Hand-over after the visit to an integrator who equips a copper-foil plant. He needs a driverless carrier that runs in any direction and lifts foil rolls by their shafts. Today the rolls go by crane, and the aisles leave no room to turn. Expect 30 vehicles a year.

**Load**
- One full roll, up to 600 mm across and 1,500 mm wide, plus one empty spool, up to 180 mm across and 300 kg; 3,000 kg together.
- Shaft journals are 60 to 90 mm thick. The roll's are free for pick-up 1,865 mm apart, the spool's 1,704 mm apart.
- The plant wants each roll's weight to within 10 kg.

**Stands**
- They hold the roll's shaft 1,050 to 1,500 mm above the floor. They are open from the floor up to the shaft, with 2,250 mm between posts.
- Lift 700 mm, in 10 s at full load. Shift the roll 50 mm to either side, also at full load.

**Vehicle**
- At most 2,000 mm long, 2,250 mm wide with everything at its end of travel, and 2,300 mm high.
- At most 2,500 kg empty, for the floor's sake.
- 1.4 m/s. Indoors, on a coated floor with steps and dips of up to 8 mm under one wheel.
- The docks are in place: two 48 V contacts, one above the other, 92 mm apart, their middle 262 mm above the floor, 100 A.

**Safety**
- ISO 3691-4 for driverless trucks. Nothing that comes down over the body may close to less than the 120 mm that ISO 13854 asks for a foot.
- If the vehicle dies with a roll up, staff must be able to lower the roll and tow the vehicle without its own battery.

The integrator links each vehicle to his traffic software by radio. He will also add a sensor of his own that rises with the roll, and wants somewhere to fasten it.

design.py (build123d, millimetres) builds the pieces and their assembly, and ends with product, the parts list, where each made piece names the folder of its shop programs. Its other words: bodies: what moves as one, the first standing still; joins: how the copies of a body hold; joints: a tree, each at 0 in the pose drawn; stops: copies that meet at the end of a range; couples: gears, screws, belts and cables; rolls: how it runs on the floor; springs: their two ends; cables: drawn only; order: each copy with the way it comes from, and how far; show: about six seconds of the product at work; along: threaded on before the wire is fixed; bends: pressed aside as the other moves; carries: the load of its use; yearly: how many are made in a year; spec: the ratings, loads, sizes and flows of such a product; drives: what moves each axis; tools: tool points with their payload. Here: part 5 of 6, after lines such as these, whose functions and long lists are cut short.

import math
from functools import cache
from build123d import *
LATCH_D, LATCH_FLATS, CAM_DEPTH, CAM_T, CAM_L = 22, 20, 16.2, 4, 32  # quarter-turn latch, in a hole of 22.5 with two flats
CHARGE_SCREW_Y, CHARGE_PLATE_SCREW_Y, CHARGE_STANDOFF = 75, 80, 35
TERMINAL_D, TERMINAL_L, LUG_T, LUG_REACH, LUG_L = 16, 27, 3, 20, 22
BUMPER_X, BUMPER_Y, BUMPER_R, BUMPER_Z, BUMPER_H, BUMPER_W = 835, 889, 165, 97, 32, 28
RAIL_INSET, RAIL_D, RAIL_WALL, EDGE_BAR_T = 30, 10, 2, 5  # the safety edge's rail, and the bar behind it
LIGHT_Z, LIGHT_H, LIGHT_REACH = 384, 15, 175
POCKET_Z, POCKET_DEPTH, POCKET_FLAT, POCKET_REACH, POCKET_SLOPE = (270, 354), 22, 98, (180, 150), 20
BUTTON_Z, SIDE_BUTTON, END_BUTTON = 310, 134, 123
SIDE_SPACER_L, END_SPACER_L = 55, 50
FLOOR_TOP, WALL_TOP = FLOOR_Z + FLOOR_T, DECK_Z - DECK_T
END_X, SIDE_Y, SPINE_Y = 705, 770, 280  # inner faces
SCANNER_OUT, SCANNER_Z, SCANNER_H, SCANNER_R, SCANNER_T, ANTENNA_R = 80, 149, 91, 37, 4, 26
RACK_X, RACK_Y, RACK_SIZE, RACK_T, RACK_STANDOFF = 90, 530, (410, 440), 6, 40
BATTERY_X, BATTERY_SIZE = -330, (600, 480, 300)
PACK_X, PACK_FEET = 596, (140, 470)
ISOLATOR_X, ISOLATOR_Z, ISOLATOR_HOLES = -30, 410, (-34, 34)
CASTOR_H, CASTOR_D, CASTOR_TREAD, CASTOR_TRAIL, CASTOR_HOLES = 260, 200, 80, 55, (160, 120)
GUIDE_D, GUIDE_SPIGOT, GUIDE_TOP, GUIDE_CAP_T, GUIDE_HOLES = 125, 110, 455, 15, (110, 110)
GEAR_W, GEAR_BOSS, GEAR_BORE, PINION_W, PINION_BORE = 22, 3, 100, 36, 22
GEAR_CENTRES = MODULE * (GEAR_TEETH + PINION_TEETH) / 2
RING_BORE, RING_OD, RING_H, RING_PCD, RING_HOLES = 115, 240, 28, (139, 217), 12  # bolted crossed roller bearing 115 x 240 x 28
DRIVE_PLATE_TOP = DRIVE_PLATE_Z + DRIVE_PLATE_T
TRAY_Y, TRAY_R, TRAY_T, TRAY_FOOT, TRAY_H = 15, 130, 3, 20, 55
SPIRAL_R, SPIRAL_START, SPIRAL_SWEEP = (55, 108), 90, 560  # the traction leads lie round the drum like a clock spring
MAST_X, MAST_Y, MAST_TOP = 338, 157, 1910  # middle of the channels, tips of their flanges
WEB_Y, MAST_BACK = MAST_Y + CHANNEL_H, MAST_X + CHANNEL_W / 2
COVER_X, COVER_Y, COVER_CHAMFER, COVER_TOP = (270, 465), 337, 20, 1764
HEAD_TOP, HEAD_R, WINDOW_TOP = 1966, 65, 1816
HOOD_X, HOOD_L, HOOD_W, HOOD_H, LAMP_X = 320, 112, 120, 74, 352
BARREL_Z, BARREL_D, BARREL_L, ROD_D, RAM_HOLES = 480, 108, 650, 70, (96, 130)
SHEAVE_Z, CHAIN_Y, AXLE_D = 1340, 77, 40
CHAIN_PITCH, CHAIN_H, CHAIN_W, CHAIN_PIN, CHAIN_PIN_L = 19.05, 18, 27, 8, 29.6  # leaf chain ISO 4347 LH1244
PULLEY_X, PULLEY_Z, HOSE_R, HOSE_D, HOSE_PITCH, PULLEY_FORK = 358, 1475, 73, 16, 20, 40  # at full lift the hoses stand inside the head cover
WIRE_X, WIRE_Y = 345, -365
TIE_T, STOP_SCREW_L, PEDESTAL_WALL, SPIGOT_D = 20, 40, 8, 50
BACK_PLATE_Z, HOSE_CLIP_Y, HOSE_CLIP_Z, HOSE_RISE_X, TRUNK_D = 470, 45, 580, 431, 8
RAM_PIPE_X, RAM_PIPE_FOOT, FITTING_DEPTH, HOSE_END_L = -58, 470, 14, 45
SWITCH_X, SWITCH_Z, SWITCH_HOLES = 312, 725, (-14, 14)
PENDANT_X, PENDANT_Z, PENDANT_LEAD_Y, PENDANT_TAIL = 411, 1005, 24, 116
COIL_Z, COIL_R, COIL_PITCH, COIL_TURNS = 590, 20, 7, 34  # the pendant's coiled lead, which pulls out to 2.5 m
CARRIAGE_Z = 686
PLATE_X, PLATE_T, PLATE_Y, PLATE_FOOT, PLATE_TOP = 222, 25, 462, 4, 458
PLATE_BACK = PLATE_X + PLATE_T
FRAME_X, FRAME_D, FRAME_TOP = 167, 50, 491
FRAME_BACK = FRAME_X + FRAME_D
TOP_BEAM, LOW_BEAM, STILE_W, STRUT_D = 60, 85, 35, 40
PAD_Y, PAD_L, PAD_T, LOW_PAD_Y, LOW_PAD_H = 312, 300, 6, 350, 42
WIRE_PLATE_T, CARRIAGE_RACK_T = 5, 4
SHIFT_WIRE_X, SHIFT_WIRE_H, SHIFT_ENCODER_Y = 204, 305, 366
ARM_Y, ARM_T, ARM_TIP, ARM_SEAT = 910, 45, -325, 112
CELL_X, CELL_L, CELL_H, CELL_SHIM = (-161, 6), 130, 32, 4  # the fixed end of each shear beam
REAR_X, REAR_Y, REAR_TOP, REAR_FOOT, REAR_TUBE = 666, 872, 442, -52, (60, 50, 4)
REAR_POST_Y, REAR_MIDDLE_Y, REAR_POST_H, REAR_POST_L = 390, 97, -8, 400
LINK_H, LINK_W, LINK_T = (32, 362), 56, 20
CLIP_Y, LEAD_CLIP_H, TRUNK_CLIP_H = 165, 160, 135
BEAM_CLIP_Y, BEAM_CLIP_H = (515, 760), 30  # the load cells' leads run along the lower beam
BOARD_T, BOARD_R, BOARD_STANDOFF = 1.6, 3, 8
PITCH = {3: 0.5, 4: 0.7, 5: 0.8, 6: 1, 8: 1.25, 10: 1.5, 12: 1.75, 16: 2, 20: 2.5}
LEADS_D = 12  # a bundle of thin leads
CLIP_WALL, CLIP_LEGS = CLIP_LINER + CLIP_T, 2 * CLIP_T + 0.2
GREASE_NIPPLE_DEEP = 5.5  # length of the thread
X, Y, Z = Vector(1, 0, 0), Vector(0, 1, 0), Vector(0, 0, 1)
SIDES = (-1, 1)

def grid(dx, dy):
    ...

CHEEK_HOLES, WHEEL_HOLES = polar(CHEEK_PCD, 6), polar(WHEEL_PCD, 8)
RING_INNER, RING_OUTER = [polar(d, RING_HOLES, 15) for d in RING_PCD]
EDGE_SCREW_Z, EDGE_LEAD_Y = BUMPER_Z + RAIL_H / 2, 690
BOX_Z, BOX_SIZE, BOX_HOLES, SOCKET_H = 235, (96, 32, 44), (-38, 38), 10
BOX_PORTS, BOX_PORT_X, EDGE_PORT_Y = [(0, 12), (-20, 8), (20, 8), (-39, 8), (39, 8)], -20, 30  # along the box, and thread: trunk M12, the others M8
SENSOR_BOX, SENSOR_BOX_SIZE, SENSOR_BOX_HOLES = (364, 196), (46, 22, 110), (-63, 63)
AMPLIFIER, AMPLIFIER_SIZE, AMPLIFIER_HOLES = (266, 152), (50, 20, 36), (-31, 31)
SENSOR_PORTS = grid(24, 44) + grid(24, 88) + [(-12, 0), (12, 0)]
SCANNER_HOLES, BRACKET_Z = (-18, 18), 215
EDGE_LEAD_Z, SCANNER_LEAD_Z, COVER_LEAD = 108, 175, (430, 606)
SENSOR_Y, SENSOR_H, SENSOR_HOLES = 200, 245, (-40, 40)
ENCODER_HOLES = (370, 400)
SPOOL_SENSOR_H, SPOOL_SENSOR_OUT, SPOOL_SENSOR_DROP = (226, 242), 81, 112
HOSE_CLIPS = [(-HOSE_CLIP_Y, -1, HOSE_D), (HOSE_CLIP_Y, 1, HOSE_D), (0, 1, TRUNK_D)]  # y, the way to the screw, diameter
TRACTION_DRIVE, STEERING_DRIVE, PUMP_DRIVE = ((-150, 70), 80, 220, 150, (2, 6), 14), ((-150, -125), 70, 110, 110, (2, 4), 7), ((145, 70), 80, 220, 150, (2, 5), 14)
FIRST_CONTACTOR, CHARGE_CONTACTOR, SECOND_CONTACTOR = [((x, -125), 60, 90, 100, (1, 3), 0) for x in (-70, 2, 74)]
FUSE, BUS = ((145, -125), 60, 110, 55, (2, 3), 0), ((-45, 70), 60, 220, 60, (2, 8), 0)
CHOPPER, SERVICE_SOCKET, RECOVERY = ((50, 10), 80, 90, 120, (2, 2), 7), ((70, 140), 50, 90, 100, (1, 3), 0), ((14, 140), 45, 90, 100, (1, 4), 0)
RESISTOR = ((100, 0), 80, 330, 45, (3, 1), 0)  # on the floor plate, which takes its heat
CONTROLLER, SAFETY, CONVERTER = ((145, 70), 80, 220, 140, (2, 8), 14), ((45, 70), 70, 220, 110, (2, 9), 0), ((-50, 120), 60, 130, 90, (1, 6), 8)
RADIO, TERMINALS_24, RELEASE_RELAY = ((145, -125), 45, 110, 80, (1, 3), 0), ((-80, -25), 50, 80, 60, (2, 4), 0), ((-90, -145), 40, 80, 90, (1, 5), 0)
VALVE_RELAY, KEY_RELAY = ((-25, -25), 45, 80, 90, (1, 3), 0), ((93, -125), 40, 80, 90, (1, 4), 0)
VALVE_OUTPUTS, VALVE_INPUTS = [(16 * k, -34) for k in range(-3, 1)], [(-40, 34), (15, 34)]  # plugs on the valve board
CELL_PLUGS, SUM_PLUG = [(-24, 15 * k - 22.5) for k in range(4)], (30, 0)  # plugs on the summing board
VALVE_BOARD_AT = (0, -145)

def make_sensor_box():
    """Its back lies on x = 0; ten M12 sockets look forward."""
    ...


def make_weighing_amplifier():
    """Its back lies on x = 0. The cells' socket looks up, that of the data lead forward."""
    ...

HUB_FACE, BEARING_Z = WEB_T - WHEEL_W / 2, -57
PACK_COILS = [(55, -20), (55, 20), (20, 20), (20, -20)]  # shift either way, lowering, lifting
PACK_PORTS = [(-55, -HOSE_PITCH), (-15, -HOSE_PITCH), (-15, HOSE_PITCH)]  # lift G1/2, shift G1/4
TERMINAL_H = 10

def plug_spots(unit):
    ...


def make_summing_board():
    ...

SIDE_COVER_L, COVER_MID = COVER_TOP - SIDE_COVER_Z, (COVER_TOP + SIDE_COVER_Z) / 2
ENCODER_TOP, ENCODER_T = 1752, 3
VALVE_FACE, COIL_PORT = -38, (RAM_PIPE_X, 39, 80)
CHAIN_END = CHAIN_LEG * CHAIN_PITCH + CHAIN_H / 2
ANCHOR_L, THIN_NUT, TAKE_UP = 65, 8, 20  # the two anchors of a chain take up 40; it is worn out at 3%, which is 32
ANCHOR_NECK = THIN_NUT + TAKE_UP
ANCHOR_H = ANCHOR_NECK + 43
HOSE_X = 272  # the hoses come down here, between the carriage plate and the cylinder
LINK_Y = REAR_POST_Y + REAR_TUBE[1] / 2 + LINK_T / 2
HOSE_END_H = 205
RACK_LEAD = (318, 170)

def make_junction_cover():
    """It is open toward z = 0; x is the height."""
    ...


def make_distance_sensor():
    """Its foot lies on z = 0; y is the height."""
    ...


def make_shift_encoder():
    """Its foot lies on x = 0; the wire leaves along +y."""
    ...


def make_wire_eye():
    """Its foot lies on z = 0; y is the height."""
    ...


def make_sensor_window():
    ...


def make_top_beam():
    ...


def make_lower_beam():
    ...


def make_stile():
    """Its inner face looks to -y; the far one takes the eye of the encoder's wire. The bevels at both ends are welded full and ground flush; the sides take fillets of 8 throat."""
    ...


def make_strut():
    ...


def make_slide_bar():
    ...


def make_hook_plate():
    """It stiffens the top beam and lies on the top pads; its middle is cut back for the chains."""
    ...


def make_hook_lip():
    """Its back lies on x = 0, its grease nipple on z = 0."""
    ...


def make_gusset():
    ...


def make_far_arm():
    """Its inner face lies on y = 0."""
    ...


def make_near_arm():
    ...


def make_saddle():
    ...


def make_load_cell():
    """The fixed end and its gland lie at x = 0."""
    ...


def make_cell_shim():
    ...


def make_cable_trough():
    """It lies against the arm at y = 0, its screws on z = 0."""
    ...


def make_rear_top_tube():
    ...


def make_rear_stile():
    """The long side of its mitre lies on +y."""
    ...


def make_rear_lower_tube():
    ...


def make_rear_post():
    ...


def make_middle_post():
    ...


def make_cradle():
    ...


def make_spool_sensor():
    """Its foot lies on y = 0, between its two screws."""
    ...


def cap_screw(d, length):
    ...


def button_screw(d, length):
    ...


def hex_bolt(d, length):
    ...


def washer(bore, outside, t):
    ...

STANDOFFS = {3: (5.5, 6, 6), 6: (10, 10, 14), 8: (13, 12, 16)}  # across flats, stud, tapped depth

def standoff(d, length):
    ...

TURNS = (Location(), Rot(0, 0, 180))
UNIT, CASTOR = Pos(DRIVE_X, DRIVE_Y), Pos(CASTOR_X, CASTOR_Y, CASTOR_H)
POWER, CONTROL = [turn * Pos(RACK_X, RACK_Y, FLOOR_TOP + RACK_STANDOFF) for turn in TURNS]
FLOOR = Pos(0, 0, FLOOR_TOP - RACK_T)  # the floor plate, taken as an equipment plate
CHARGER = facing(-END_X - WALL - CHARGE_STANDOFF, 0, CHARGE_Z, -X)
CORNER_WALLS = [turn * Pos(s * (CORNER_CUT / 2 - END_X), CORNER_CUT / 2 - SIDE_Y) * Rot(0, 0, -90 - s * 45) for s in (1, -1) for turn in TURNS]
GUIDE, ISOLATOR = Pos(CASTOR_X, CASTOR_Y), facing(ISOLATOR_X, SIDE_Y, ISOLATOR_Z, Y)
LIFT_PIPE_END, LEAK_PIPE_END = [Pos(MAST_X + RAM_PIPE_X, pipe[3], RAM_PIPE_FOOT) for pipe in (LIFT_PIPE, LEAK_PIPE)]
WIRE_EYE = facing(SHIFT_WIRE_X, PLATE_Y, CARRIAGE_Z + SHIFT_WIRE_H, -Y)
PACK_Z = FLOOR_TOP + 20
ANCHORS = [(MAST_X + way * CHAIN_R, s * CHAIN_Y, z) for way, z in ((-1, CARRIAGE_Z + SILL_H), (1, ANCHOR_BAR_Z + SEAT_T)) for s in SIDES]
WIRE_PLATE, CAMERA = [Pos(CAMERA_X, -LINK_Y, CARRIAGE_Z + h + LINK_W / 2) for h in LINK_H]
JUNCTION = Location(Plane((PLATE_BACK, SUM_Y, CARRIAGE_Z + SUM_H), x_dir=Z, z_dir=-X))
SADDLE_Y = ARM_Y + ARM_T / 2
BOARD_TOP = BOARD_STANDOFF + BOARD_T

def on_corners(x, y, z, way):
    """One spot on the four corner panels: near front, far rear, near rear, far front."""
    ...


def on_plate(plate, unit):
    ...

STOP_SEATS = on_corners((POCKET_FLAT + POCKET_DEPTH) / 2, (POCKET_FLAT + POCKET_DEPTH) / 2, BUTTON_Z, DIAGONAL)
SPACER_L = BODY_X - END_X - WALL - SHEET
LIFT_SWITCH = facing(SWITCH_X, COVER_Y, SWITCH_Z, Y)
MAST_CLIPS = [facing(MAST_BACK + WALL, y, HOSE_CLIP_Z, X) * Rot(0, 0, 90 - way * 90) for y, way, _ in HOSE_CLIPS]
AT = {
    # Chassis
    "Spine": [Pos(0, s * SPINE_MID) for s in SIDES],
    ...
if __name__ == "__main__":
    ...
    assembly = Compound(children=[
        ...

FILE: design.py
        JUNCTION * Pos(0, 0, BOARD_STANDOFF) * make_summing_board(),  # Summing board-1
        *[at * standoff(3, BOARD_STANDOFF) for at in AT["Summing board post"]],  # Summing board post
        *[at * cap_screw(3, 6) for at in AT["Summing board screw"]],  # Summing board screw
        JUNCTION * make_junction_cover(),  # Junction cover-1
        *[at * cap_screw(4, 8) for at in AT["Junction screw"]],  # Junction screw
        Pos(PLATE_BACK, SENSOR_BOX[0], CARRIAGE_Z + SENSOR_BOX[1]) * make_sensor_box(),  # Sensor box-1
        *[at * cap_screw(4, 10) for at in AT["Sensor box screw"]],  # Sensor box screw
        Pos(PLATE_BACK, AMPLIFIER[0], CARRIAGE_Z + AMPLIFIER[1]) * make_weighing_amplifier(),  # Weighing amplifier-1
        *[at * cap_screw(4, 10) for at in AT["Amplifier screw"]],  # Amplifier screw
        Pos(PLATE_BACK, SHIFT_ENCODER_Y, CARRIAGE_Z + SHIFT_WIRE_H) * make_shift_encoder(),  # Shift encoder-1
        *[at * cap_screw(4, 10) for at in AT["Shift encoder screw"]],  # Shift encoder screw
        WIRE_EYE * make_wire_eye(),  # Wire eye-1
        *[at * cap_screw(4, 8) for at in AT["Wire eye screw, thread lock"]],  # Wire eye screw, thread lock
        *[at * make_distance_sensor() for at in AT["Distance sensor"]],  # Distance sensor
        *[at * make_sensor_window() for at in AT["Sensor window"]],  # Sensor window
        *[at * cap_screw(5, 10) for at in AT["Sensor screw, thread lock"]],  # Sensor screw, thread lock
        Pos(REAR_X, 0, CARRIAGE_Z + REAR_TOP - REAR_TUBE[1] / 2) * make_rear_top_tube(),  # Rear top tube-1
        Pos(REAR_X, 0, CARRIAGE_Z + REAR_POST_H - 20) * make_rear_lower_tube(),  # Rear lower tube-1
        *[at * make_rear_stile() for at in AT["Rear stile"]],  # Rear stile
        *[at * make_rear_post() for at in AT["Rear post"]],  # Rear post
        *[at * make_middle_post() for at in AT["Middle post"]],  # Middle post
        *[at * make_cradle() for at in AT["Cradle"]],  # Cradle
        *[at * make_spool_sensor() for at in AT["Spool sensor"]],  # Spool sensor
        *[at * cap_screw(4, 8) for at in AT["Spool sensor screw, thread lock"]],  # Spool sensor screw, thread lock
        Pos(FRAME_BACK, 0, CARRIAGE_Z + FRAME_TOP - TOP_BEAM) * make_top_beam(),  # Top beam-1
        Pos(FRAME_BACK, 0, CARRIAGE_Z) * make_lower_beam(),  # Lower beam-1
        *[at * make_stile() for at in AT["Stile"]],  # Stile
        *[at * make_strut() for at in AT["Strut"]],  # Strut
        Pos(FRAME_X, 0, CARRIAGE_Z + LOW_BEAM - 35) * make_slide_bar(),  # Slide bar-1
        Pos(FRAME_BACK, 0, CARRIAGE_Z + PLATE_TOP + PAD_T) * make_hook_plate(),  # Hook plate-1
        *[at * make_hook_lip() for at in AT["Hook lip"]],  # Hook lip
        *[at * make_gusset() for at in AT["Gusset"]],  # Gusset
        Pos(0, -ARM_Y, CARRIAGE_Z) * make_near_arm(),  # Near arm-1
        Pos(0, ARM_Y, CARRIAGE_Z) * make_far_arm(),  # Far arm-1
        *[at * make_cell_shim() for at in AT["Cell shim"]],  # Cell shim
        *[at * make_load_cell() for at in AT["Load cell"]],  # Load cell
        *[at * hex_bolt(12, 55) for at in AT["Cell bolt"]],  # Cell bolt
        *[at * washer(13, 24, 2.5) for at in AT["Load washer"]],  # Load washer
        *[at * make_saddle() for at in AT["Saddle"]],  # Saddle
        *[at * cap_screw(12, 90) for at in AT["Saddle screw"]],  # Saddle screw
        *[at * make_cable_trough() for at in AT["Cable trough"]],  # Cable trough
        *[at * button_screw(5, 10) for at in AT["Trough screw, thread lock"]],  # Trough screw, thread lock
    ])


# ======== Cables, hoses and chain strands
BLACK, ORANGE, GREY, YELLOW = "black rubber", "orange rubber", "grey rubber", "yellow rubber"

def rounded(vector):
    return [round(v, 4) + 0.0 for v in vector]


def cable(d, finish, *route):
    """Straight runs between points, with bends of 3.3 diameters; mast hoses, and what runs with them, bend as on their pulley. A body's name holds for the points after it."""
    body, corners = "chassis", []
    for item in route:
        if isinstance(item, str):
            body = item
        else:
            corners.append((body, Vector(item)))
    ways = [(b - a).normalized() for (_, a), (_, b) in zip(corners, corners[1:])]
    through = [(*corners[0], ways[0])]
    for (body, spot), before, after in zip(corners[1:], ways, ways[1:]):
        back = (HOSE_R if body == "crosshead" or (d, finish) == (HOSE_D, BLACK) else 3.3 * d) * math.tan(math.radians(before.get_angle(after)) / 2)
        for point, way in ((spot - before * back, before), (spot + after * back, after)):
            if (point - through[-1][1]).length > 1:
                through.append((body, point, way))
    through.append((*corners[-1], ways[-1]))
    return {"d": d, "finish": finish, "through": [[body, rounded(point), rounded(way)] for body, point, way in through]}


def level(z, *spots):
    return [(spot[0], spot[1], z) for spot in map(tuple, spots)]


def arch(d, finish, start, z, *spots):
    """Up from one plug, across at height z, and down to the last of spots."""
    return cable(d, finish, start, *level(z, start, *spots), spots[-1])


def plugs(plate, unit):
    return [(on_plate(plate, unit) * Pos(x, y, unit[3] + TERMINAL_H)).position for x, y in plug_spots(unit)]


def across(d, finish, start, z, x, end):
    """From one equipment bay to the other, through the windows of both spines."""
    side = math.copysign(SPINE_Y + 35, start.Y)
    return arch(d, finish, start, z, (x, side), (x, -side), end)


bus, fuse, first, second, charge, pump, chopper, service, recovery = [plugs(POWER, unit) for unit in (BUS, FUSE, FIRST_CONTACTOR, SECOND_CONTACTOR, CHARGE_CONTACTOR, PUMP_DRIVE, CHOPPER, SERVICE_SOCKET, RECOVERY)]
controller, safety, converter, radio, terminals, valve_relay, key_relay, release = [plugs(CONTROL, unit) for unit in (CONTROLLER, SAFETY, CONVERTER, RADIO, TERMINALS_24, VALVE_RELAY, KEY_RELAY, RELEASE_RELAY)]
minus, plus = bus[:8], bus[8:]
*resistor, thermostat = plugs(FLOOR, RESISTOR)
traction, steering = [[plugs(plate, unit) for plate in (POWER, CONTROL)] for unit in (TRACTION_DRIVE, STEERING_DRIVE)]
outputs, inputs = [[(CONTROL * Pos(*VALVE_BOARD_AT) * Pos(x, y, RACK_T + BOARD_TOP + 10)).position for x, y in spots] for spots in (VALVE_OUTPUTS, VALVE_INPUTS)]
BATTERY_PLUG_X, BATTERY_PLUG_Z = BATTERY_X + BATTERY_SIZE[0] / 2 - 20, FLOOR_TOP + BATTERY_SIZE[2] + 10
COILS = [(PACK_X + x, y, PACK_Z + 240) for x, y in PACK_COILS]
FRONT_GAP = -668


def to_charger(end, height):
    return [(FRONT_GAP, end.Y, height), (FRONT_GAP, end.Y, end.Z), end]


def supply_cables():
    minus_lug, plus_lug = [(lug * Pos(LUG_REACH, 0, LUG_L)).position for lug in AT["Cable lug"]]
    switched, live = [(ISOLATOR * Pos(57, y, -30)).position for y in (-16, 16)]
    studs = [(PACK_X + x, -160, PACK_Z + 192) for x in (-25, 0, 25)]
    lane = lambda n, x: [(235 + 18 * n, 470 + 30 * n), (235 + 18 * n, 370 + 15 * n), (x, 370 + 15 * n)]
    return [
        cable(14, ORANGE, *level(BATTERY_PLUG_Z, (BATTERY_PLUG_X, 150), (120, 150)), (120, live.Y, live.Z), live),
        cable(14, ORANGE, switched, *level(switched.Z, (190, switched.Y), (190, 480), fuse[0]), fuse[0]),
        cable(14, BLACK, *level(BATTERY_PLUG_Z, (BATTERY_PLUG_X, 180), (minus[0].X, 180), minus[0]), minus[0]),
        arch(14, ORANGE, fuse[1], 310, first[1]),
        arch(14, ORANGE, first[2], 290, second[2]),
        arch(14, ORANGE, second[1], 272, plus[0]),
        arch(11, ORANGE, fuse[2], 330, charge[2]),
        cable(11, ORANGE, charge[1], *level(410, charge[1], (charge[1].X, plus_lug.Y)), *to_charger(plus_lug, 410)),
        cable(11, BLACK, minus[1], *level(410, minus[1], (minus[1].X, minus_lug.Y)), *to_charger(minus_lug, 410)),
        arch(8, ORANGE, fuse[5], 300, (185, 560), service[0]),
        arch(8, BLACK, minus[6], 260, service[1]),
        arch(10, ORANGE, plus[2], 284, chopper[0]),
        arch(10, BLACK, minus[7], 296, chopper[1]),
        *[arch(9, ORANGE, chopper[2 + n], 318 + 10 * n, (stud.X, 400), stud) for n, stud in enumerate(resistor)],
        arch(10, GREY, plus[1], 290, steering[0][2]),
        across(10, GREY, plus[5], 450, 80, steering[1][2]),
        arch(10, ORANGE, plus[7], 320, traction[0][4]),
        arch(10, BLACK, minus[2], 320, traction[0][0]),
        across(10, ORANGE, plus[3], 424, 62, traction[1][4]),
        across(10, BLACK, minus[3], 437, 45, traction[1][0]),
        arch(12, ORANGE, plus[6], 335, pump[4]),
        arch(12, BLACK, minus[4], 335, pump[0]),
        *[arch(11, ORANGE, pump[n + 1], 442, *lane(n, studs[n][0]), studs[n]) for n in range(3)],
        arch(6, GREY, pump[8], 442, *lane(3, PACK_X + 44), (PACK_X + 44, -80, PACK_Z + 165)),
        arch(6, GREY, pump[9], 420, (280, 560), (280, 400), (COILS[2][0], 400), COILS[2]),
        across(6, ORANGE, fuse[3], 345, 72, key_relay[0]),
        arch(6, ORANGE, key_relay[2], 275, converter[1]),
        across(6, BLACK, minus[5], 355, 58, converter[2]),
        arch(5, BLACK, key_relay[3], 257, converter[2] - 7 * X),
    ]


def spiral(place, body, z):
    """The slack of one traction lead, round the drum; it opens and closes by a quarter turn as the wheel is steered."""
    through, (inner, outer), count = [], SPIRAL_R, 14
    for k in range(1, count):
        at = place * Rot(0, 0, SPIRAL_START + SPIRAL_SWEEP * k / count) * Pos(inner + (outer - inner) * k / count, 0, z)
        through.append([body if k == 1 else "chassis", rounded(at.position), rounded(Plane(at).y_dir)])
    return through


def drive_unit_cables(k):
    """From the drives to the two motors of one unit: phases, encoder and brake of the wheel, then motor and encoder of the steering."""
    place, yoke, drive = TURNS[k - 1] * UNIT, f"yoke {k}", traction[k - 1]
    unit = lambda x, y, z: (place * Pos(x, y, z)).position
    leave, leads, stack = place * Rot(0, 0, SPIRAL_START + SPIRAL_SWEEP) * Pos(SPIRAL_R[1], 0), [], 0
    for d, plug in zip((9, 9, 9, 7, 5), drive[1:4] + [drive[7], (recovery[0], release[0])[k - 1]]):
        finish, x, z = ORANGE if d == 9 else GREY, 21 - stack - d / 2, DRIVE_PLATE_TOP + TRAY_FOOT + TRAY_T + 0.5 + stack + d / 2
        rise = cable(d, finish, yoke, *[unit(*spot) for spot in ((x, -130, 242), (x, -130, 317.5), (x, -25, 317.5), *level(z, (x, -25), (30, 9), (30, SPIRAL_R[0]), (0, SPIRAL_R[0])))])
        run = cable(d, finish, *level(z, leave.position, (leave * Pos(0, 282)).position, plug), plug)
        leads.append(rise | {"through": rise["through"] + spiral(place, yoke, z) + run["through"]})
        stack += d + 0.5
    for n, (d, plug) in enumerate(zip((10, 7), steering[k - 1])):
        x, y, z = -150 + 50 * n, -245 + 12 * n, 420
        leads.append(cable(d, GREY if n else ORANGE, unit(x, -GEAR_CENTRES - 38, z), unit(x, y, z), unit(300, y, z), *level(z, plug), plug))
    return leads


def corner_cables(k):
    """To one corner: the trunk of its box, and from there to stop button, switches, light and safety edge; scanner or antenna have leads of their own."""
    spot = lambda x, y, z: on_corners(x, y, z, Z)[k].position
    wall = lambda x, along, z: (CORNER_WALLS[k] * Pos(x, along if k < 2 else -along, z)).position
    from_port = lambda n, z: [wall(BOX_PORT_X, BOX_PORTS[n][0], height) for height in (BOX_Z + BOX_SIZE[2] / 2 + SOCKET_H, z)]
    over, light, rear = BUTTON_Z + 50, LIGHT_Z + LIGHT_H / 2, POCKET_DEPTH + 33
    z, *way = [
        (325, (-290, -345), (-690, -345), (-690, -600)),
        (362, (0, -480), (0, 350), (690, 350), (690, 600)),
        (304, (20, -470), (110, -335), (690, -335), (690, -600)),
        (322, (-14, -470), (-14, 335), (-690, 335), (-690, 600)),
    ][k]
    to_end_switch = [spot(98, 112, over), spot(rear, END_BUTTON, over), spot(rear, END_BUTTON, BUTTON_Z + 19)]
    outside = lambda plug, n, height, end: cable(6, BLACK, plug, *level(z + 3 + 8 * n, plug, *way, wall(-16 - 8 * n, -66, 0)), wall(-16 - 8 * n, -66, height), wall(-16 - 8 * n, 0, height), wall(SCANNER_OUT - end, 0, height))
    leads = [
        arch(9, GREY, safety[(9, 0, 1, 2)[k]], z, *way, from_port(0, z)[0]),
        cable(5, BLACK, *from_port(1, BUTTON_Z), (STOP_SEATS[k] * Pos(0, 0, -45)).position),
        cable(5, BLACK, *from_port(4, over), spot(112, 100, over), spot(SIDE_BUTTON, rear, over), spot(SIDE_BUTTON, rear, BUTTON_Z + 19)),
        cable(5, BLACK, *from_port(2, light), spot(90, 90, light), spot(32, 32, light)),
        cable(5, BLACK, *(from_port(3, over) if k else [key_relay[1], *level(over, key_relay[1], *way, spot(105, 165, 0))]), *to_end_switch),
    ]
    if k >= 2:
        return leads + [outside(radio[k - 1], 1, SCANNER_LEAD_Z, ANTENNA_R)]
    edge = lambda x: (TURNS[1 - k] * Pos(x, EDGE_LEAD_Y, EDGE_SCREW_Z)).position
    return leads + [
        outside(safety[10 + k], 1, SCANNER_LEAD_Z + 3.5, SCANNER_R),
        outside(controller[8 + k], 2, SCANNER_LEAD_Z - 3.5, SCANNER_R),
        cable(5, BLACK, wall(BOX_PORT_X, EDGE_PORT_Y, BOX_Z - BOX_SIZE[2] / 2 - SOCKET_H), wall(BOX_PORT_X, EDGE_PORT_Y, 175), wall(BOX_PORT_X, 0, 140), wall(BOX_PORT_X, 0, EDGE_LEAD_Z), wall(45, 0, EDGE_LEAD_Z),
              edge(BUMPER_X - 70), edge(BUMPER_X - RAIL_INSET - RAIL_WALL - 3)),
    ]


def safety_cables():
    """Two channels each: to all five drives, to both main contactors and to the valves' relay."""
    return [
        across(7, YELLOW, safety[3], 312, -5, traction[0][9]),
        across(7, YELLOW, safety[4], 302, 20, steering[0][5]),
        across(7, YELLOW, safety[5], 392, 100, pump[7]),
        arch(7, YELLOW, safety[7], 305, traction[1][9]),
        arch(7, YELLOW, safety[6], 285, steering[1][5]),
        across(6, YELLOW, safety[12], 332, 30, first[0]),
        across(6, YELLOW, safety[13], 340, 108, second[0]),
        arch(6, YELLOW, safety[14], 270, valve_relay[1]),
    ]


def control_cables():
    fans = [(place * Pos(0, 60, 12)).position for place in AT["Fan"]]
    valve = Vector(COIL_PORT) + (MAST_X, 0, BARREL_Z)
    to_coil = lambda n, coil: arch(6, GREY, outputs[n], 378, (outputs[n].X, -150 + 8 * n), (700 - 4 * n, -150 + 8 * n), (700 - 4 * n, coil[1]), coil)
    return [
        arch(7, GREY, converter[0], 250, valve_relay[2]),
        arch(7, GREY, valve_relay[0], 245, inputs[0]),
        arch(7, GREY, converter[3], 265, safety[8]),
        arch(7, GREY, converter[4], 300, (-100, -728), controller[7]),
        arch(7, GREY, controller[6], 290, safety[17]),
        arch(6, GREY, controller[0], 285, radio[0]),
        arch(7, GREY, controller[1], 290, inputs[1]),
        arch(6, GREY, controller[15], 345, (0, -728), (15, -600), traction[1][6]),
        arch(6, GREY, traction[1][5], 300, steering[1][4]),
        across(6, GREY, steering[1][3], 303, 40, steering[0][3]),
        arch(6, GREY, steering[0][4], 300, traction[0][5]),
        arch(6, GREY, traction[0][6], 350, pump[5]),
        arch(6, GREY, controller[4], 425, (-100, -310), (-75, 80, BATTERY_PLUG_Z + 10)),
        cable(5, GREY, controller[5], *level(440, controller[5], (-110, -310), (-110, 0)), *to_charger((CHARGER * Pos(0, 0, -20)).position, 440)),
        to_coil(0, COILS[1]),
        to_coil(1, COILS[0]),
        arch(6, GREY, outputs[2], 250, release[2]),
        cable(6, GREY, release[3], *level(378, release[3], (release[3].X, -105), (170, -105), (170, 100), (valve.X, 100)), (valve.X, 100, valve.Z), valve),
        arch(6, GREY, outputs[3], 386, (outputs[3].X, -134), (COILS[3][0], -134), COILS[3]),
        arch(6, GREY, controller[2], 338, (-50, -320), (10, -250), (10, 320), charge[0]),
        arch(5, GREY, controller[3], 352, (-30, -320), (0, -250), (0, -150), (thermostat.X, -60), thermostat),
        arch(7, GREY, converter[5], 240, terminals[0]),
        *[across(6, GREY, terminals[1 + n], 364, 84 + 8 * n, plug) for n, plug in enumerate((traction[0][10], steering[0][6], pump[6]))],
        arch(6, GREY, terminals[4], 318, traction[1][10]),
        arch(6, GREY, terminals[5], 275, steering[1][6]),
        cable(5, BLACK, terminals[6], *level(388, terminals[6], (10, -250), (10, 640)), *level(fans[0].Z - 4, (10, 690), (10, fans[0].Y - 14))),
        arch(5, BLACK, terminals[7], 395, fans[1]),
        arch(5, GREY, traction[0][8], 308, recovery[1]),
        arch(5, GREY, traction[1][8], 326, release[1]),
        across(7, GREY, recovery[2], 402, 28, release[4]),
    ]


CLIP_X, TRUNK_X = [PLATE_X - d / 2 - CLIP_WALL for d in (LEADS_D, TRUNK_D)]


def up(*spots):
    return [(x, y, CARRIAGE_Z + h) for x, y, h in spots]


def from_box(n, out):
    """From a socket of the carriage's sensor box, so far forward."""
    (y, h), x = SENSOR_PORTS[n], PLATE_BACK - SENSOR_BOX_SIZE[1] - SOCKET_H
    return up(*[(x - reach, SENSOR_BOX[0] + y, SENSOR_BOX[1] + h) for reach in (0, out)])


def pendant_lead(*way):
    """From the safety controller, out through the cover's lower grommet, and up in a coil."""
    x, y, tail = COVER_LEAD[0], -COVER_Y - COIL_R - 8, Vector(PENDANT_X, -COVER_Y - PENDANT_LEAD_Y, PENDANT_Z - PENDANT_TAIL)
    lead = cable(6, BLACK, safety[16], *way, (x, y, way[-1][2]), (x, y, way[-1][2] + 25))
    turns = [Pos(x, y, COIL_Z + COIL_PITCH * k / 4) * Rot(0, 0, 90 * k) * Pos(COIL_R, 0) for k in range(4 * COIL_TURNS + 1)]
    coil = [["chassis", rounded(at.position), rounded((Plane(at).y_dir * math.tau * COIL_R + Z * COIL_PITCH).normalized())] for at in turns]
    return lead | {"through": lead["through"] + coil + [["chassis", rounded(tail), rounded(Z)]]}


def mast_cables():
    lead_x, (low, high) = COVER_LEAD[0], [COVER_MID + s * COVER_LEAD[1] for s in SIDES]
    ducts = [-WEB_Y - 30 - 7 * n for n in range(3)]
    lift_hose, leak_hose = [(end * Pos(0, 0, -HOSE_END_L)).position for end in (LIFT_PIPE_END, LEAK_PIPE_END)]
    ports = [(PACK_X + x, y, PACK_Z + 210) for x, y in PACK_PORTS]
    clips = [clip * Pos(0, 0, d / 2 + CLIP_WALL) for clip, (_, _, d) in zip(MAST_CLIPS, HOSE_CLIPS)]
    rise = lambda k, z: [*level(z, clips[k].position), *level(HOSE_CLIP_Z + 60, clips[k].position)]
    over = lambda y: [(HOSE_RISE_X, y, 880), (HOSE_RISE_X, y, 1000), "crosshead", (PULLEY_X + HOSE_R, y, SHEAVE_Z), *level(PULLEY_Z + HOSE_R, (PULLEY_X + HOSE_R, y), (PULLEY_X - HOSE_R, y)), (PULLEY_X - HOSE_R, y, PULLEY_Z - 10), "carriage"]
    return [
        cable(5, BLACK, controller[13], *level(382, controller[13], (-180, -400), (-85, ducts[0]), (330, ducts[0])), *level(MAST_TOP + TIE_T + 4, (330, ducts[0]), (365, -230), (365, -60), (LAMP_X, 0)), (LAMP_X, 0, HEAD_TOP - 12)),
        cable(5, BLACK, controller[10], *level(396, controller[10], (-190, -400), (-90, ducts[1]), (345, ducts[1])), *level(high, (345, ducts[1]), (lead_x, ducts[1]), (lead_x, WIRE_Y), (WIRE_X + 67, WIRE_Y))),
        cable(5, BLACK, safety[15], *level(372, safety[15], (-120, -420), (42, -320), (42, -240), (135, 190), (330, 265)), *level(SWITCH_Z, (330, 265), (SWITCH_X, 300)), LIFT_SWITCH.position),
        pendant_lead(*level(404, safety[16], (-170, -400), (-80, ducts[2]), (365, ducts[2])), *level(low, (365, ducts[2]), (lead_x, ducts[2]))),
        cable(1.5, "steel", (WIRE_X, WIRE_Y, ENCODER_TOP - 42), "carriage", (WIRE_X, WIRE_Y, WIRE_PLATE.position.Z + WIRE_PLATE_T)),
        arch(18, BLACK, lift_hose, 360, (440, lift_hose.Y), ports[0]),
        arch(12, BLACK, leak_hose, 384, (430, leak_hose.Y), (PACK_X - 60, 90, PACK_Z + 256)),
        *[cable(HOSE_D, BLACK, port, *level(420, port), *rise(k, 420), *over(port[1]), (HOSE_X - 1, port[1], CARRIAGE_Z + HOSE_END_H)) for k, port in enumerate(ports[1:])],
        *[cable(CHAIN_H, "blackened steel", "crosshead", (x, y, SHEAVE_Z - CHAIN_END), body, (x, y, z + ANCHOR_H)) for (x, y, z), body in zip(ANCHORS, ("carriage", "carriage", "chassis", "chassis"))],
        cable(TRUNK_D, BLACK, controller[12], *level(412, controller[12], (-40, -420), (-40, -200), (120, -200)), *level(404, (230, -72), (540, -81), (540, 0)), *rise(2, 404), *over(0),
              *up((HOSE_X, 0, 330), (234, 8, 255), (234, 48, 195), (234, 48, TRUNK_CLIP_H), (TRUNK_X, 100, TRUNK_CLIP_H), (TRUNK_X, 225, TRUNK_CLIP_H), (170, 290, TRUNK_CLIP_H)), *from_box(4, 45)[::-1]),
    ]


def carriage_cables():
    socket = lambda x, y: (JUNCTION * Pos(x, y, BOARD_TOP + 7)).position
    cell_h, sensor_y, cells = ARM_SEAT + CELL_SHIM + CELL_H / 2, REAR_MIDDLE_Y + REAR_TUBE[1] / 2 + SPOOL_SENSOR_OUT, []
    for n, (s, x) in enumerate((s, x) for s in SIDES for x in CELL_X):
        lane, h, plug = ARM_Y - 20 + 7 * (n % 2), BEAM_CLIP_H - 2.6 + 5.2 * (n % 2), socket(*CELL_PLUGS[n])
        slack = [(90 + 20 * (n % 2), s * lane, cell_h)] if n else [(58, -lane, cell_h), (54, -870, -20), (120, -860, -52), (130, -810, -10)]
        cells.append(cable(5, BLACK, "shift frame", *up((x + 14, s * SADDLE_Y, cell_h), (x + 32, s * SADDLE_Y, cell_h), (x + 32, s * lane, cell_h), *slack, (159, s * 790, h), (159, 130 + s * 40 - 25 * (n == 1), h), (120 - 14 * (n % 2), 140 + 14 * n, 90)),
                           "carriage", *up((170, plug.Y, 160), (205, plug.Y, 185)), plug - 25 * X, plug))
    along = lambda dx, dh, end: up((CLIP_X + dx, 215, LEAD_CLIP_H + dh), (CLIP_X + dx, end, LEAD_CLIP_H + dh))
    lane, sensor_foot = LINK_Y - LINK_T / 2 - 3, sum(SPOOL_SENSOR_H) / 2 - SPOOL_SENSOR_DROP
    to_spool_sensor = lambda s: up((295, s * lane, 110), (295, s * lane, 40), (625, s * lane, 40), (625, s * (sensor_y + 45), 40), (REAR_X, s * sensor_y, 40), (REAR_X, s * sensor_y, sensor_foot))
    plug, (y, h), (_, depth, height) = socket(*SUM_PLUG), AMPLIFIER, AMPLIFIER_SIZE
    bridge = [(PLATE_BACK - depth / 2, y, h + height / 2 + SOCKET_H + rise) for rise in (0, 14)]
    return cells + [
        cable(6, BLACK, "carriage", *up(*bridge, (208, plug.Y + 27, 226), (208, plug.Y + 27, 280)), plug - 25 * X, plug),
        cable(5, BLACK, "carriage", *from_box(5, 25), *up((190, y, h), (PLATE_BACK - depth - SOCKET_H, y, h))),
        cable(5, BLACK, "carriage", *from_box(0, 22), *along(-2.8, 1.8, -SENSOR_Y), *up((CLIP_X - 2.8, -SENSOR_Y, SENSOR_H - 30))),
        cable(5, BLACK, "carriage", *from_box(1, 35), *up((178, SENSOR_Y + 45, 186), (205, SENSOR_Y, 180), (205, SENSOR_Y, SENSOR_H - 30))),
        cable(5, BLACK, "carriage", *from_box(6, 30), *up((185, *RACK_LEAD), (262, *RACK_LEAD), (262, lane - 25, RACK_LEAD[1])), *to_spool_sensor(1)),
        cable(5, BLACK, "carriage", *from_box(2, 30), *along(2.8, 1.8, -380), *up((275, -380, LEAD_CLIP_H + 1.8)), *to_spool_sensor(-1)),
        cable(6, BLACK, "carriage", *from_box(8, 28), *along(0, -3, -395), *up((268, -395, LEAD_CLIP_H - 3), (290, -450, 200), (290, -450, 410), (310, -LINK_Y, 440), (310, -LINK_Y, LINK_H[1] + LINK_W / 2 + 82))),
        cable(5, BLACK, "carriage", *from_box(7, 42), *up((SHIFT_WIRE_X - 31, SHIFT_ENCODER_Y, SHIFT_WIRE_H), (SHIFT_WIRE_X - 10, SHIFT_ENCODER_Y, SHIFT_WIRE_H))),
        cable(1, "steel", "carriage", *up((SHIFT_WIRE_X, SHIFT_ENCODER_Y + 30, SHIFT_WIRE_H)), "shift frame", (WIRE_EYE * Pos(0, 0, 8)).position),
    ]


CABLES = [*supply_cables(), *drive_unit_cables(1), *drive_unit_cables(2), *[lead for k in range(4) for lead in corner_cables(k)], *safety_cables(), *control_cables(), *mast_cables(), *carriage_cables()]


# ======== Product
RED, DARK = "#d9301e paint", "#2b2d33 paint"
PLATE, SHEET_STEEL = "structural steel S355", "steel DC01"


def made(material, finish, *names):
    return {name: {"folder": name.lower().replace(" ", "_"), "material": material, "finish": finish} for name in names}


def standard(kind, *names, finish="zinc steel"):
    return {name: {"bought": kind, "finish": finish} for name in names}


def bought(kind, material, finish, grams, **more):
    return {"bought": kind, "material": material, "finish": finish, "grams": grams, **more}


def threads(d, spots, start, end, male=False):
    return [{"male": male, "d": d, "pitch": PITCH[d], "from": [x, y, start], "to": [x, y, end]} for x, y in spots]


def post(d, length, grams):
    across, stud, deep = STANDOFFS[d]
    ends = threads(d, [(0, 0)], 0, -stud, True) + threads(d, [(0, 0)], length, length - deep)
    return bought(f"male-female hexagon standoff M{d} x {length} + {stud}, {across} across flats, steel", "steel", "zinc steel", grams, threads=ends)


def each(*names):
    """All copies of these pieces."""
    return [f"{name}-{k + 1}" for name in names for k in range(len(AT.get(name, [0])))]


def share(k, *names, of=2):
    """The k-th share of the copies of these pieces, counted from 1."""
    return [copy for name in names for n in [len(AT[name]) // of] for copy in each(name)[(k - 1) * n : k * n]]


def joined(how, to, copies):
    return [[copy, to, how] for copy in copies]


def paired(how, first, second):
    """Joins each copy of first to the copy of second whose share it is."""
    return [[copy, other, how] for k, other in enumerate(each(second)) for copy in share(k + 1, first, of=len(each(second)))]


def put(copies, way, travel):
    return {"put": copies, "from": rounded(way), "travel": travel}


def axis_of(place):
    return Plane(place).z_dir


def in_line(copies, travel):
    """Steps that bring each copy in along its own z; a negative travel brings it from behind."""
    ways = {}
    for copy in copies:
        name, k = copy.rsplit("-", 1)
        ways.setdefault(tuple(rounded(axis_of(AT[name][int(k) - 1]) * math.copysign(1, travel))), []).append(copy)
    return [put(group, way, abs(travel)) for way, group in ways.items()]


def group(name, first, *steps):
    return {"group": name, "steps": [{"put": first}, *steps]}


WHEEL_DRIVE = "wheel drive: planetary reducer 30:1, servo motor 48 V 3 kW with safety encoder, spring brake 24 V 16 N m with latching hand release"
STEERING_MOTOR = "servo gear motor 48 V 750 W, right-angle reducer 50:1, spring brake 24 V 3 N m, absolute safety encoder, rear shaft end with a 10 mm hexagon"
SLEWING_RING = "sealed crossed roller slewing ring 115 x 240 x 28, bolted, 12 holes in each ring"
TWIN_CASTOR = "twin-wheel swivel castor 200 x 80, polyurethane, 3200 kg"
POWER_PACK = "hydraulic power pack 48 V 4 kW, 15 l/min, 16 MPa, with relief, check, lifting, proportional lowering and shift valves, and a manual lowering valve"
LIFT_CYLINDER = "single-acting hydraulic cylinder 90/70 x 350 with hose-burst valve and 24 V holding valve"
SHIFT_CYLINDER = "double-rod hydraulic cylinder 63/30 x 100"
COMBINED_ROLLER = "combined mast roller 88.4, weld-in stub 45, side roller set by an eccentric"
STOP_BUTTON = "emergency stop button 22 mm, 2 NC, 24 V"
SCANNER = "safety laser scanner 270 degrees with Ethernet output of its scans, 24 V 5 W"
SAFETY_EDGE = "pressure-sensitive safety edge 24 V, 8k2, EPDM profile in its aluminium rail, bent to shape"
LEVER_LATCH = "flush push-button lever latch 90 x 28, quarter turn, with detent"
BATTERY_SWITCH = "battery isolator 80 V 350 A, lockable"
SHIFT_ENCODER = "draw-wire encoder 150 mm, 24 V 1 W"
SHEAVE_BEARING = "sealed full-complement roller bearing SL04 5008-PP, 40 x 68 x 38"
DISTANCE_SENSOR = "laser distance sensor 24 V 2 W"
P_CLIP = "P-clip {} mm, band 12 wide, rubber-lined steel, M5"
HALVES = {1: 1, 2: -1}  # the far drive unit, and the near one that is turned half round
CORNERS, UNIT_SCREWS = each("Scanner corner", "Plain corner"), each("Unit screw, nylon patch")
CARRIAGE_LEAD_CLIPS = share(1, "Cable clip", "Cable clip liner", of=3) + share(2, "Trunk clip", "Trunk clip liner")
FRAME_LEAD_CLIPS = each("Cable clip")[2:] + each("Cable clip liner")[2:]

PIECES = {
    **made(PLATE, DARK, "Floor plate", "Mast seat", "Spine", "Bulkhead", "Cross wall", "End wall", "Near wall", "Far wall", "Corner wall", "Castor shelf", "Guide shelf", "Drive ledge", "Deck bearer", "Rear bearer", "Bumper skirt"),
    **made(SHEET_STEEL, RED, "Front deck", "Near deck", "Far deck", "Door"),
    **made(PLATE, RED, "Deck corner"),
    **made(SHEET_STEEL, DARK, "Middle deck", "Front panel", "Rear panel", "Near side cover", "Far side cover", "Head face", "Head band", "Lamp hood", "Encoder bracket", "Cable trough"),
    **made("mild steel S235", DARK, "Scanner bracket", "Pulley fork", "Edge bar"),
    **made("mild steel S235", "zinc steel", "Latch strike"),
    **made("ABS", DARK, "Scanner corner", "Plain corner"),
    **made("PA12", DARK, "Junction cover"),
    **made("PA12", "grey plastic", "Cable drum", "Cable tray"),
    **made("acetal (POM)", "black plastic", "Charging block", "Hose pulley"),
    **made("copper", "copper", "Charging plate"),
    **made("copper", "tin", "Terminal sleeve"),
    **made(PLATE, DARK, "Drive plate", "Steering stop", "Yoke top", "Yoke cheek", "Castor carrier", "Guide cap"),
    **made("steel C45", "blackened steel", "Castor guide", "Wheel hub", "Stub axle", "Crosshead", "Sheave axle", "Sheave"),
    **made("alloy steel 42CrMo4", "blackened steel", "Steering gear", "Pinion"),
    **made("spring steel", "blackened steel", "Castor spring"),
    **made("steel C45", "chrome", "Plunger"),
    **made("phosphor bronze", "bronze", "Top pad", "Lower pad"),
    **made("aluminium 6061-T6", "aluminium", "Power plate", "Control plate"),
    **made("FR4", "green plastic", "Valve board", "Summing board"),
    **made(PLATE, DARK, "Mast foot", "Mast channel", "Back plate", "Anchor bar", "Pedestal", "Pedestal cap", "Lift stop", "Top tie", "Cover rib", "Head corner", "Chain guard"),
    **made(PLATE, DARK, "Carriage plate", "Roller bracket", "Anchor plate", "Rear link", "Camera link", "Wire plate", "Keeper", "Carriage rack"),
    **made(PLATE, DARK, "Rear top tube", "Rear lower tube", "Rear stile", "Rear post", "Middle post", "Cradle"),
    **made(PLATE, DARK, "Top beam", "Lower beam", "Stile", "Strut", "Slide bar", "Hook plate", "Hook lip", "Gusset", "Near arm", "Far arm", "Saddle"),
    **made("stainless steel 304", "stainless steel", "Shift pipe", "Lift pipe", "Leak pipe", "Cell shim", "Pulley sleeve"),
    **standard("ISO4762 M3x6", "Valve board screw", "Summing board screw"),
    **standard("ISO4762 M4x8", "Junction screw", "Spool sensor screw, thread lock", "Wire eye screw, thread lock"),
    **standard("ISO4762 M4x10", "Encoder screw, thread lock", "Sensor box screw", "Amplifier screw", "Shift encoder screw"),
    **standard("ISO4762 M4x16", "Corner box screw"),
    **standard("ISO4762 M4x35", "Fan screw"),
    **standard("ISO4762 M5x10", "Unit screw, nylon patch", "Sensor screw, thread lock", "Lift switch screw, thread lock", "Clip screw, thread lock", "Beam clip screw, thread lock"),
    **standard("ISO4762 M5x12", "Scanner screw, thread lock", "Antenna screw, nylon patch", "Resistor screw, nylon patch", "Carriage rack screw"),
    **standard("ISO4762 M5x16", "Tray screw, thread lock", "Drum screw, thread lock"),
    **standard("ISO4762 M5x20", "Isolator screw, thread lock"),
    **standard("ISO4762 M6x12", "Bracket screw, thread lock", "Cam screw, thread lock", "Strike screw, thread lock"),
    **standard("ISO4762 M6x16", "Rack screw"),
    **standard("ISO4762 M6x16", "Camera screw", finish="blackened steel"),
    **standard("ISO4762 M6x30", "Charging plate screw, thread lock"),
    **standard("ISO4762 M6x40", "Terminal screw"),
    **standard("ISO4762 M8x16", "Fork screw, thread lock"),
    **standard("ISO4762 M8x20", "Pinion screw, thread lock"),
    **standard("ISO4762 M8x25", "Gearmotor screw"),
    **standard("ISO4762 M8x35", "Ring screw", "Charging block screw"),
    **standard("ISO4762 M8x45", "Valve screw"),
    **standard("ISO4762 M8x60", "Yoke screw"),
    **standard("ISO4762 M10x30", "Stub screw", "Reducer screw"),
    **standard("ISO4762 M10x35", "Tie screw"),
    **standard("ISO4762 M10x40", "Shift screw"),
    **standard("ISO4762 M10x80", "Keeper screw", finish="blackened steel"),
    **standard("ISO4762 M12x25", "Battery screw, thread lock"),
    **standard("ISO4762 M12x40", "Barrel screw", "Link screw", finish="blackened steel"),
    **standard("ISO4762 M12x60", "Wheel screw"),
    **standard("ISO4762 M12x90", "Saddle screw", finish="blackened steel"),
    **standard("ISO4762 M12x160", "Guide screw"),
    **standard("ISO4762 M16x45", "Castor screw", "Drive plate screw", "Steering stop screw"),
    **standard("ISO4762 M16x110", "Pulley screw"),
    **standard("ISO4017 M16x40", "Stop screw, thread lock", finish="blackened steel"),
    **standard("ISO4017 M16x40", "Thrust bolt"),
    **standard("ISO4762 M20x50", "Mast screw"),
    **standard("ISO4762 M20x55", "Plunger screw, thread lock"),
    **standard("ISO7380 M5x8", "Rail screw, thread lock"),
    **standard("ISO7380 M5x10", "Trough screw, thread lock", finish="blackened steel"),
    **standard("ISO7380 M6x12", "Panel screw, thread lock", "Cover screw, thread lock", "Head screw, thread lock", "Strap screw, thread lock", finish="blackened steel"),
    **standard("ISO7380 M6x16", "Deck screw, thread lock", "Corner screw", "Encoder bracket screw, thread lock", finish="blackened steel"),
    **standard("ISO7380 M6x25", "Bearer screw, thread lock", finish="blackened steel"),
    **standard("ISO10642 M6x16", "Pad screw, thread lock"),
    **standard("ISO10642 M6x20", "Rear bearer screw, thread lock"),
    **standard("ISO4017 M12x55", "Cell bolt"),
    **standard("ISO4026 M10x25", "Rod set screw, thread lock"),
    **standard("ISO4032 M16", "Anchor nut"),
    **standard("ISO4035 M16", "Anchor top nut", "Anchor lock nut", "Thrust nut"),
    **standard("ISO7040 M8", "Pack nut"),
    **standard("ISO7040 M16", "Pulley nut"),
    **standard("ISO7089 M6", "Charging plate washer", "Cam washer", "Corner washer", finish="blackened steel"),
    **standard("ISO7089 M12", "Load washer"),
    **standard("ISO2338 16x40", "Mast dowel", finish="steel"),
    **standard("ISO2338 8x30", "Yoke dowel", finish="steel"),
    "Droop screw, thread lock": bought("shoulder screw ISO 7379 16 x 70, M12", "steel", "blackened steel", 160, threads=threads(12, [(0, 0)], 0, -18, True)),
    "Guide bush": bought("wrapped composite bush 90 x 95 x 40, PTFE-lined", "steel", "steel", 220),
    "Bump spring": bought("polyurethane buffer 40 x 107, 95 Shore A, 800 N/mm, with an M12 stud", "rubber", "#b5722a plastic", 195, threads=threads(12, [(0, 0)], 0, GUIDE_CAP_T, True)),
    "Terminal washer": bought("conical spring washer DIN 6796 6.4 x 14 x 1.5, drawn as tightened", "spring steel", "zinc steel", 1.4),
    "Cable lug": bought("angled tubular cable lug 25 mm2, M6", "copper", "tin", 18),
    "Lift hose end": bought("hose fitting DN10 with cutting-ring union for tube 16, 25 MPa", "steel", "zinc steel", 150),
    "Leak hose end": bought("hose fitting DN6 with cutting-ring union for tube 10", "steel", "zinc steel", 80),
    "Charging block washer": bought("washer ISO 7093 8.4 x 24 x 2", "steel", "zinc steel", 6),
    "Pinion washer": bought("washer DIN 440 9 x 28 x 3", "steel", "zinc steel", 13),
    "Pinion key": bought("parallel key DIN6885 A 6 x 6 x 32, steel C45", "steel", "steel", 9),
    **dict.fromkeys(("Grease nipple", "Hook nipple"), bought("grease nipple M6, DIN 71412 A, straight", "zinc steel", "zinc steel", 3.1, threads=threads(6, [(0, 0)], -GREASE_NIPPLE_DEEP, 0, True))),
    "Sheave shim": bought("support ring DIN 988 40 x 50 x 2", "steel", "steel", 11),
    "Sheave circlip": bought("shaft circlip DIN 471 40 x 1.75, groove 37.5 x 1.85", "spring steel", "blackened steel", 7, flexible=True),
    **dict.fromkeys(("Panel spacer", "Door peg"), post(6, SPACER_L, 40)),
    "Side spacer": post(6, SIDE_SPACER_L, 36),
    "End spacer": post(6, END_SPACER_L, 33),
    "Rack post": post(6, RACK_STANDOFF, 26),
    "Charging post": post(8, CHARGE_STANDOFF, 38),
    "Valve board post": post(3, BOARD_STANDOFF, 2),
    "Summing board post": post(3, BOARD_STANDOFF, 2),
    "Safety edge": bought(SAFETY_EDGE, "rubber", "black rubber", 3300),
    "Edge rail": bought(SAFETY_EDGE, "aluminium", "aluminium", 800),
    "Cover grommet": bought("cable grommet for a 10 hole in 2 sheet", "rubber", "black rubber", 1),
    "Rack grommet": bought("cable grommet for a 24 hole in 4 sheet", "rubber", "black rubber", 2),

    "Spine trim": bought("U-channel edge trim for 12 plate, 208 long", "PVC", "black plastic", 25),
    "Cross wall trim": bought("U-channel edge trim for 12 plate, 73 long", "PVC", "black plastic", 9),
    "Hose clip": bought(P_CLIP.format(HOSE_D), "zinc steel", "zinc steel", 6.8),
    "Hose clip liner": bought(P_CLIP.format(HOSE_D), "rubber", "black rubber", 1.7, flexible=True),
    "Trunk clip": bought(P_CLIP.format(TRUNK_D), "zinc steel", "zinc steel", 4.9),
    "Trunk clip liner": bought(P_CLIP.format(TRUNK_D), "rubber", "black rubber", 0.9, flexible=True),
    "Cable clip": bought(P_CLIP.format(LEADS_D), "zinc steel", "zinc steel", 5.9),
    "Cable clip liner": bought(P_CLIP.format(LEADS_D), "rubber", "black rubber", 1.3, flexible=True),
    "Earthing strap": bought("antistatic strap 25 x 3, conductive rubber, with a steel eye", "rubber", "black rubber", 12),
    "Deck pull": bought("snap-in flush pull 95 x 35", "ABS", "black plastic", 10),
    "Door pull": bought("snap-in flush pull 78 x 122", "ABS", "black plastic", 20),
    "Latch": bought(LEVER_LATCH, "zinc", "chrome", 90, threads=[{"male": True, "d": LATCH_D, "pitch": 1.5, "from": [0, 0, 0], "to": [0, 0, -16]}]),
    "Latch lever": bought(LEVER_LATCH, "zinc", "aluminium", 45, threads=threads(6, [(0, 0)], 0.3 - CAM_DEPTH - CAM_T, -6)),
    "Latch nut": bought("panel nut M22 x 1.5, steel", "steel", "zinc steel", 10, threads=[{"male": False, "d": LATCH_D, "pitch": 1.5, "from": [0, 0, 0], "to": [0, 0, -5]}]),
    "Latch cam": bought("latch cam 32 x 4 for a square of 8", "steel", "zinc steel", 22),
    "Dock sensor": bought("infrared docking sensor M30 x 1.5, 24 V 1 W", "PC", "black plastic", 60, threads=[{"male": True, "d": 30, "pitch": 1.5, "from": [0, 0, 20], "to": [0, 0, -20]}]),
    "Dock sensor nut": bought("sensor nut M30 x 1.5", "PA6", "black plastic", 3, threads=[{"male": False, "d": 30, "pitch": 1.5, "from": [0, 0, 0], "to": [0, 0, -5]}]),
    "Light strip": bought("LED light strip in a PVC sheath, blue, 24 V 5 W, 300 long", "PVC", "#3a55ff plastic", 35),
    "Stop collar": bought(STOP_BUTTON, "zinc", "chrome", 60),
    "Stop head": bought(STOP_BUTTON, "PC", "#e02a48 plastic", 30),
    "Stop contacts": bought("contact block with clamp collar 22 mm, 2 NC, 24 V", "PA6", "grey plastic", 45),
    "Switch contacts": bought("contact block with clamp collar 22 mm, 2 NO, up to 60 V", "PA6", "grey plastic", 45),
    "Selector": bought("selector switch 22 mm, automatic, manual and brake release, 24 V", "PA6", "black plastic", 30),
    "Key switch": bought("key switch 22 mm, 48 V", "zinc", "chrome", 70),
    "Start button": bought("push button 22 mm, white, 24 V", "PC", "white plastic", 25),
    "Reset button": bought("push button 22 mm, red, 24 V", "PC", "#e02a48 plastic", 25),
    "Scanner": bought(SCANNER, "aluminium", "black paint", 600, threads=threads(5, [(0, y) for y in SCANNER_HOLES], SCANNER_H, SCANNER_H - 10)),
    "Scanner window": bought(SCANNER, "PC", "black plastic", 50),
    "Scanner lamp": bought(SCANNER, "PC", "#ff2a2a plastic", 1),
    "Antenna": bought("wireless network antenna 2.4 and 5 GHz, with coaxial lead", "PC", "black plastic", 120, threads=threads(5, [(0, y) for y in SCANNER_HOLES], SCANNER_H, SCANNER_H - 10)),
    "Corner box": bought("distribution box 24 V, five M8 sockets and an M12 trunk plug", "PA6", "black plastic", 160),
    "Sensor box": bought("Ethernet switch and IO-Link master 24 V 3 W, IP67, nine M12 sockets and a Y-coded M12 trunk plug for data and supply", "PA6", "black plastic", 240),
    "Shift encoder": bought(SHIFT_ENCODER, "aluminium", "grey paint", 180),
    "Wire eye": bought("wire end plate of a draw-wire encoder", "steel", "zinc steel", 8),
    "Slewing outer ring": bought(SLEWING_RING, "steel", "steel", 3800),
    "Slewing inner ring": bought(SLEWING_RING, "steel", "steel", 3000, threads=threads(8, RING_INNER, 0, RING_H)),
    "Steering gearmotor": bought(STEERING_MOTOR, "aluminium", "black paint", 7000),
    "Steering shaft": bought(STEERING_MOTOR, "steel", "steel", 1000, threads=threads(8, [(0, 0)], 0.5 - PINION_W, 20 - PINION_W)),
    "Tyre": bought("tyre 300 x 120 x 250, cast polyurethane (Vulkollan) 93 Shore A, 2900 kg", "polyurethane", "#b5722a plastic", 3200),
    "Wheel bearing outer": bought("ball bearing 6307-2RS C3, 35 x 80 x 21", "steel", "steel", 290),
    "Wheel bearing inner": bought("ball bearing 6307-2RS C3, 35 x 80 x 21", "steel", "steel", 170),
    "Reducer housing": bought(WHEEL_DRIVE, "steel", "grey paint", 6200),
    "Reducer output": bought(WHEEL_DRIVE, "steel", "steel", 7800, threads=threads(12, WHEEL_HOLES, HUB_FACE, HUB_FACE + 24)),
    "Traction motor": bought(WHEEL_DRIVE, "steel", "black paint", 9500),
    "Traction rotor": bought(WHEEL_DRIVE, "steel", "steel", 4000),
    "Traction brake": bought(WHEEL_DRIVE, "steel", "zinc steel", 3000),
    "Castor plate": bought(TWIN_CASTOR, "steel", "zinc steel", 6000, threads=threads(16, grid(*CASTOR_HOLES), 0, -20)),
    "Castor fork": bought(TWIN_CASTOR, "steel", "zinc steel", 5700),
    "Castor wheels": bought(TWIN_CASTOR, "steel", "#b5722a plastic", 19000),
    "Battery": bought("lithium iron phosphate battery 48 V 210 Ah with protection board and thermistors", "steel", "#27406e paint", 120000),
    "Isolator": bought(BATTERY_SWITCH, "PA6", "black plastic", 520, threads=threads(5, [(x, 0) for x in ISOLATOR_HOLES], 0, -12)),
    "Isolator knob": bought(BATTERY_SWITCH, "PA6", "#e02a48 plastic", 30),
    "Pump block": bought(POWER_PACK, "aluminium", "aluminium", 16000),
    "Pump motor": bought(POWER_PACK, "steel", "black paint", 20000),
    "Oil tank": bought(POWER_PACK, "HDPE", "white plastic", 7000),
    "Buffer": bought("rubber buffer mount 30 x 20 M8, two studs 20 mm", "rubber", "black rubber", 50, threads=threads(8, [(0, 0)], 0, -20, True) + threads(8, [(0, 0)], 20, 40, True)),
    "Traction drive": bought("servo drive 48 V, 80 A rated, 200 A peak, with 24 V logic supply, safe torque off, safe brake output and safe speed", "aluminium", "grey paint", 2800),
    "Steering drive": bought("servo drive 48 V, 20 A rated, 60 A peak, with 24 V logic supply, safe torque off, safe brake output and safe position", "aluminium", "grey paint", 800),
    "Pump drive": bought("pump motor drive 48 V, 100 A rated, 200 A peak, with 24 V logic supply, safe torque off and a proportional valve output", "aluminium", "grey paint", 2800),
    "Main contactor": bought("contactor 48 V 300 A with mirror contact and precharge relay, coil 24 V", "PA6", "black plastic", 900),
    "Charge contactor": bought("contactor 48 V 150 A, coil 24 V", "PA6", "black plastic", 750),
    "Fuse": bought("fuse holder 80 V with fuses of 300 A main, 125 A charging, 50 A service and 15 A control", "PA6", "black plastic", 450),
    "Bus block": bought("two-pole covered distribution block 48 V 400 A, branches fused 125, 100, 100, 100, 30 and 30 A", "PA6", "grey plastic", 1400),
    "Brake chopper": bought("brake chopper 48 V, on at 57 V, 220 A peak, for a separate resistor", "aluminium", "aluminium", 1300),
    "Brake resistor": bought("brake resistor 0.27 ohm in an aluminium housing, 12 kW for 2 s, with thermostat", "aluminium", "aluminium", 2400),
    "Recovery switch": bought("recovery unit 24 V 10 A: socket for a portable battery, key switch for run, tow and lower, and a force-guided changeover relay", "PA6", "yellow plastic", 350),
    "Release relay": bought("relay module 24 V 6 A, two force-guided changeover relays", "PC", "grey plastic", 200),
    "Control terminals": bought("two-pole terminal block 24 V, seven branches, each fused 4 A", "PA6", "grey plastic", 250),
    "Service socket": bought("battery charging socket 48 V 50 A, two poles, with cap", "PA6", "grey plastic", 300),
    "Valve relay": bought("safety relay 24 V 8 A, two force-guided contacts in series", "PC", "yellow plastic", 220),
    "Key relay": bought("relay 48 V 30 A, coil 48 V", "PA6", "black plastic", 150),
    "Controller": bought("vehicle controller with laser navigation and gyro, 24 V 40 W", "aluminium", "black paint", 2400),
    "Safety controller": bought("modular safety controller 24 V 12 W, two channels, with speed and steering monitor", "PC", "yellow plastic", 1200),
    "Converter": bought("converter 48 V to 24 V, 500 W", "aluminium", "aluminium", 900),
    "Radio": bought("wireless network client 24 V 6 W", "aluminium", "grey paint", 400),
    "Weighing amplifier": bought("weighing transmitter 24 V 3 W, IP67, 10 V bridge supply, IO-Link output", "aluminium", "black paint", 110),
    "Fan": bought("fan 120 x 25, 24 V 4 W", "PBT-GF30", "black plastic", 180),
    "Fan guard": bought("finger guard for a 120 fan", "steel", "zinc steel", 65),
    "Warning lamp": bought("warning lamp 22 mm, red, 24 V 2 W", "PC", "#e02020 plastic", 30, threads=[{"male": True, "d": 22, "pitch": 1.5, "from": [0, 0, 0], "to": [0, 0, -12]}]),
    "Lamp nut": bought("panel nut M22 x 1.5", "PA6", "black plastic", 2, threads=[{"male": False, "d": 22, "pitch": 1.5, "from": [0, 0, 0], "to": [0, 0, -6]}]),
    "Wire encoder": bought("draw-wire encoder 1250 mm, 24 V 1 W", "aluminium", "black paint", 300, threads=threads(4, [(x - WIRE_X, 0) for x in ENCODER_HOLES], 0, -8)),
    "Lift switch": bought("inductive proximity switch 40 x 40 x 68, range 20, 24 V", "PBT-GF30", "black plastic", 150, threads=threads(5, [(0, y) for y in SWITCH_HOLES], 0, 10)),
    "Pendant": bought("safety hand pendant 24 V with three-position enabling switch and stop button, two channels each, holding magnet and coiled lead", "ABS", "black plastic", 320),
    "Lift barrel": bought(LIFT_CYLINDER, "steel", "black paint", 20300),
    "Lift rod": bought(LIFT_CYLINDER, "steel", "chrome", 26400),
    "Sheave bearing inner": bought(SHEAVE_BEARING, "steel", "steel", 240),
    "Sheave bearing outer": bought(SHEAVE_BEARING, "steel", "steel", 310),
    "Chain": bought("leaf chain LH1244, pitch 19.05, 97.9 kN", "steel", "blackened steel", 1900),
    "Chain anchor": bought("leaf chain anchor LH1244, M16", "steel", "zinc steel", 350, threads=threads(16, [(0, 0)], ANCHOR_NECK, -ANCHOR_L, True)),
    "Roller stub": bought(COMBINED_ROLLER, "steel", "steel", 1500),
    "Roller": bought(COMBINED_ROLLER, "steel", "steel", 850),
    "Docking camera": bought("docking camera 24 V 5 W with Ethernet, on its stand", "aluminium", "black paint", 700),
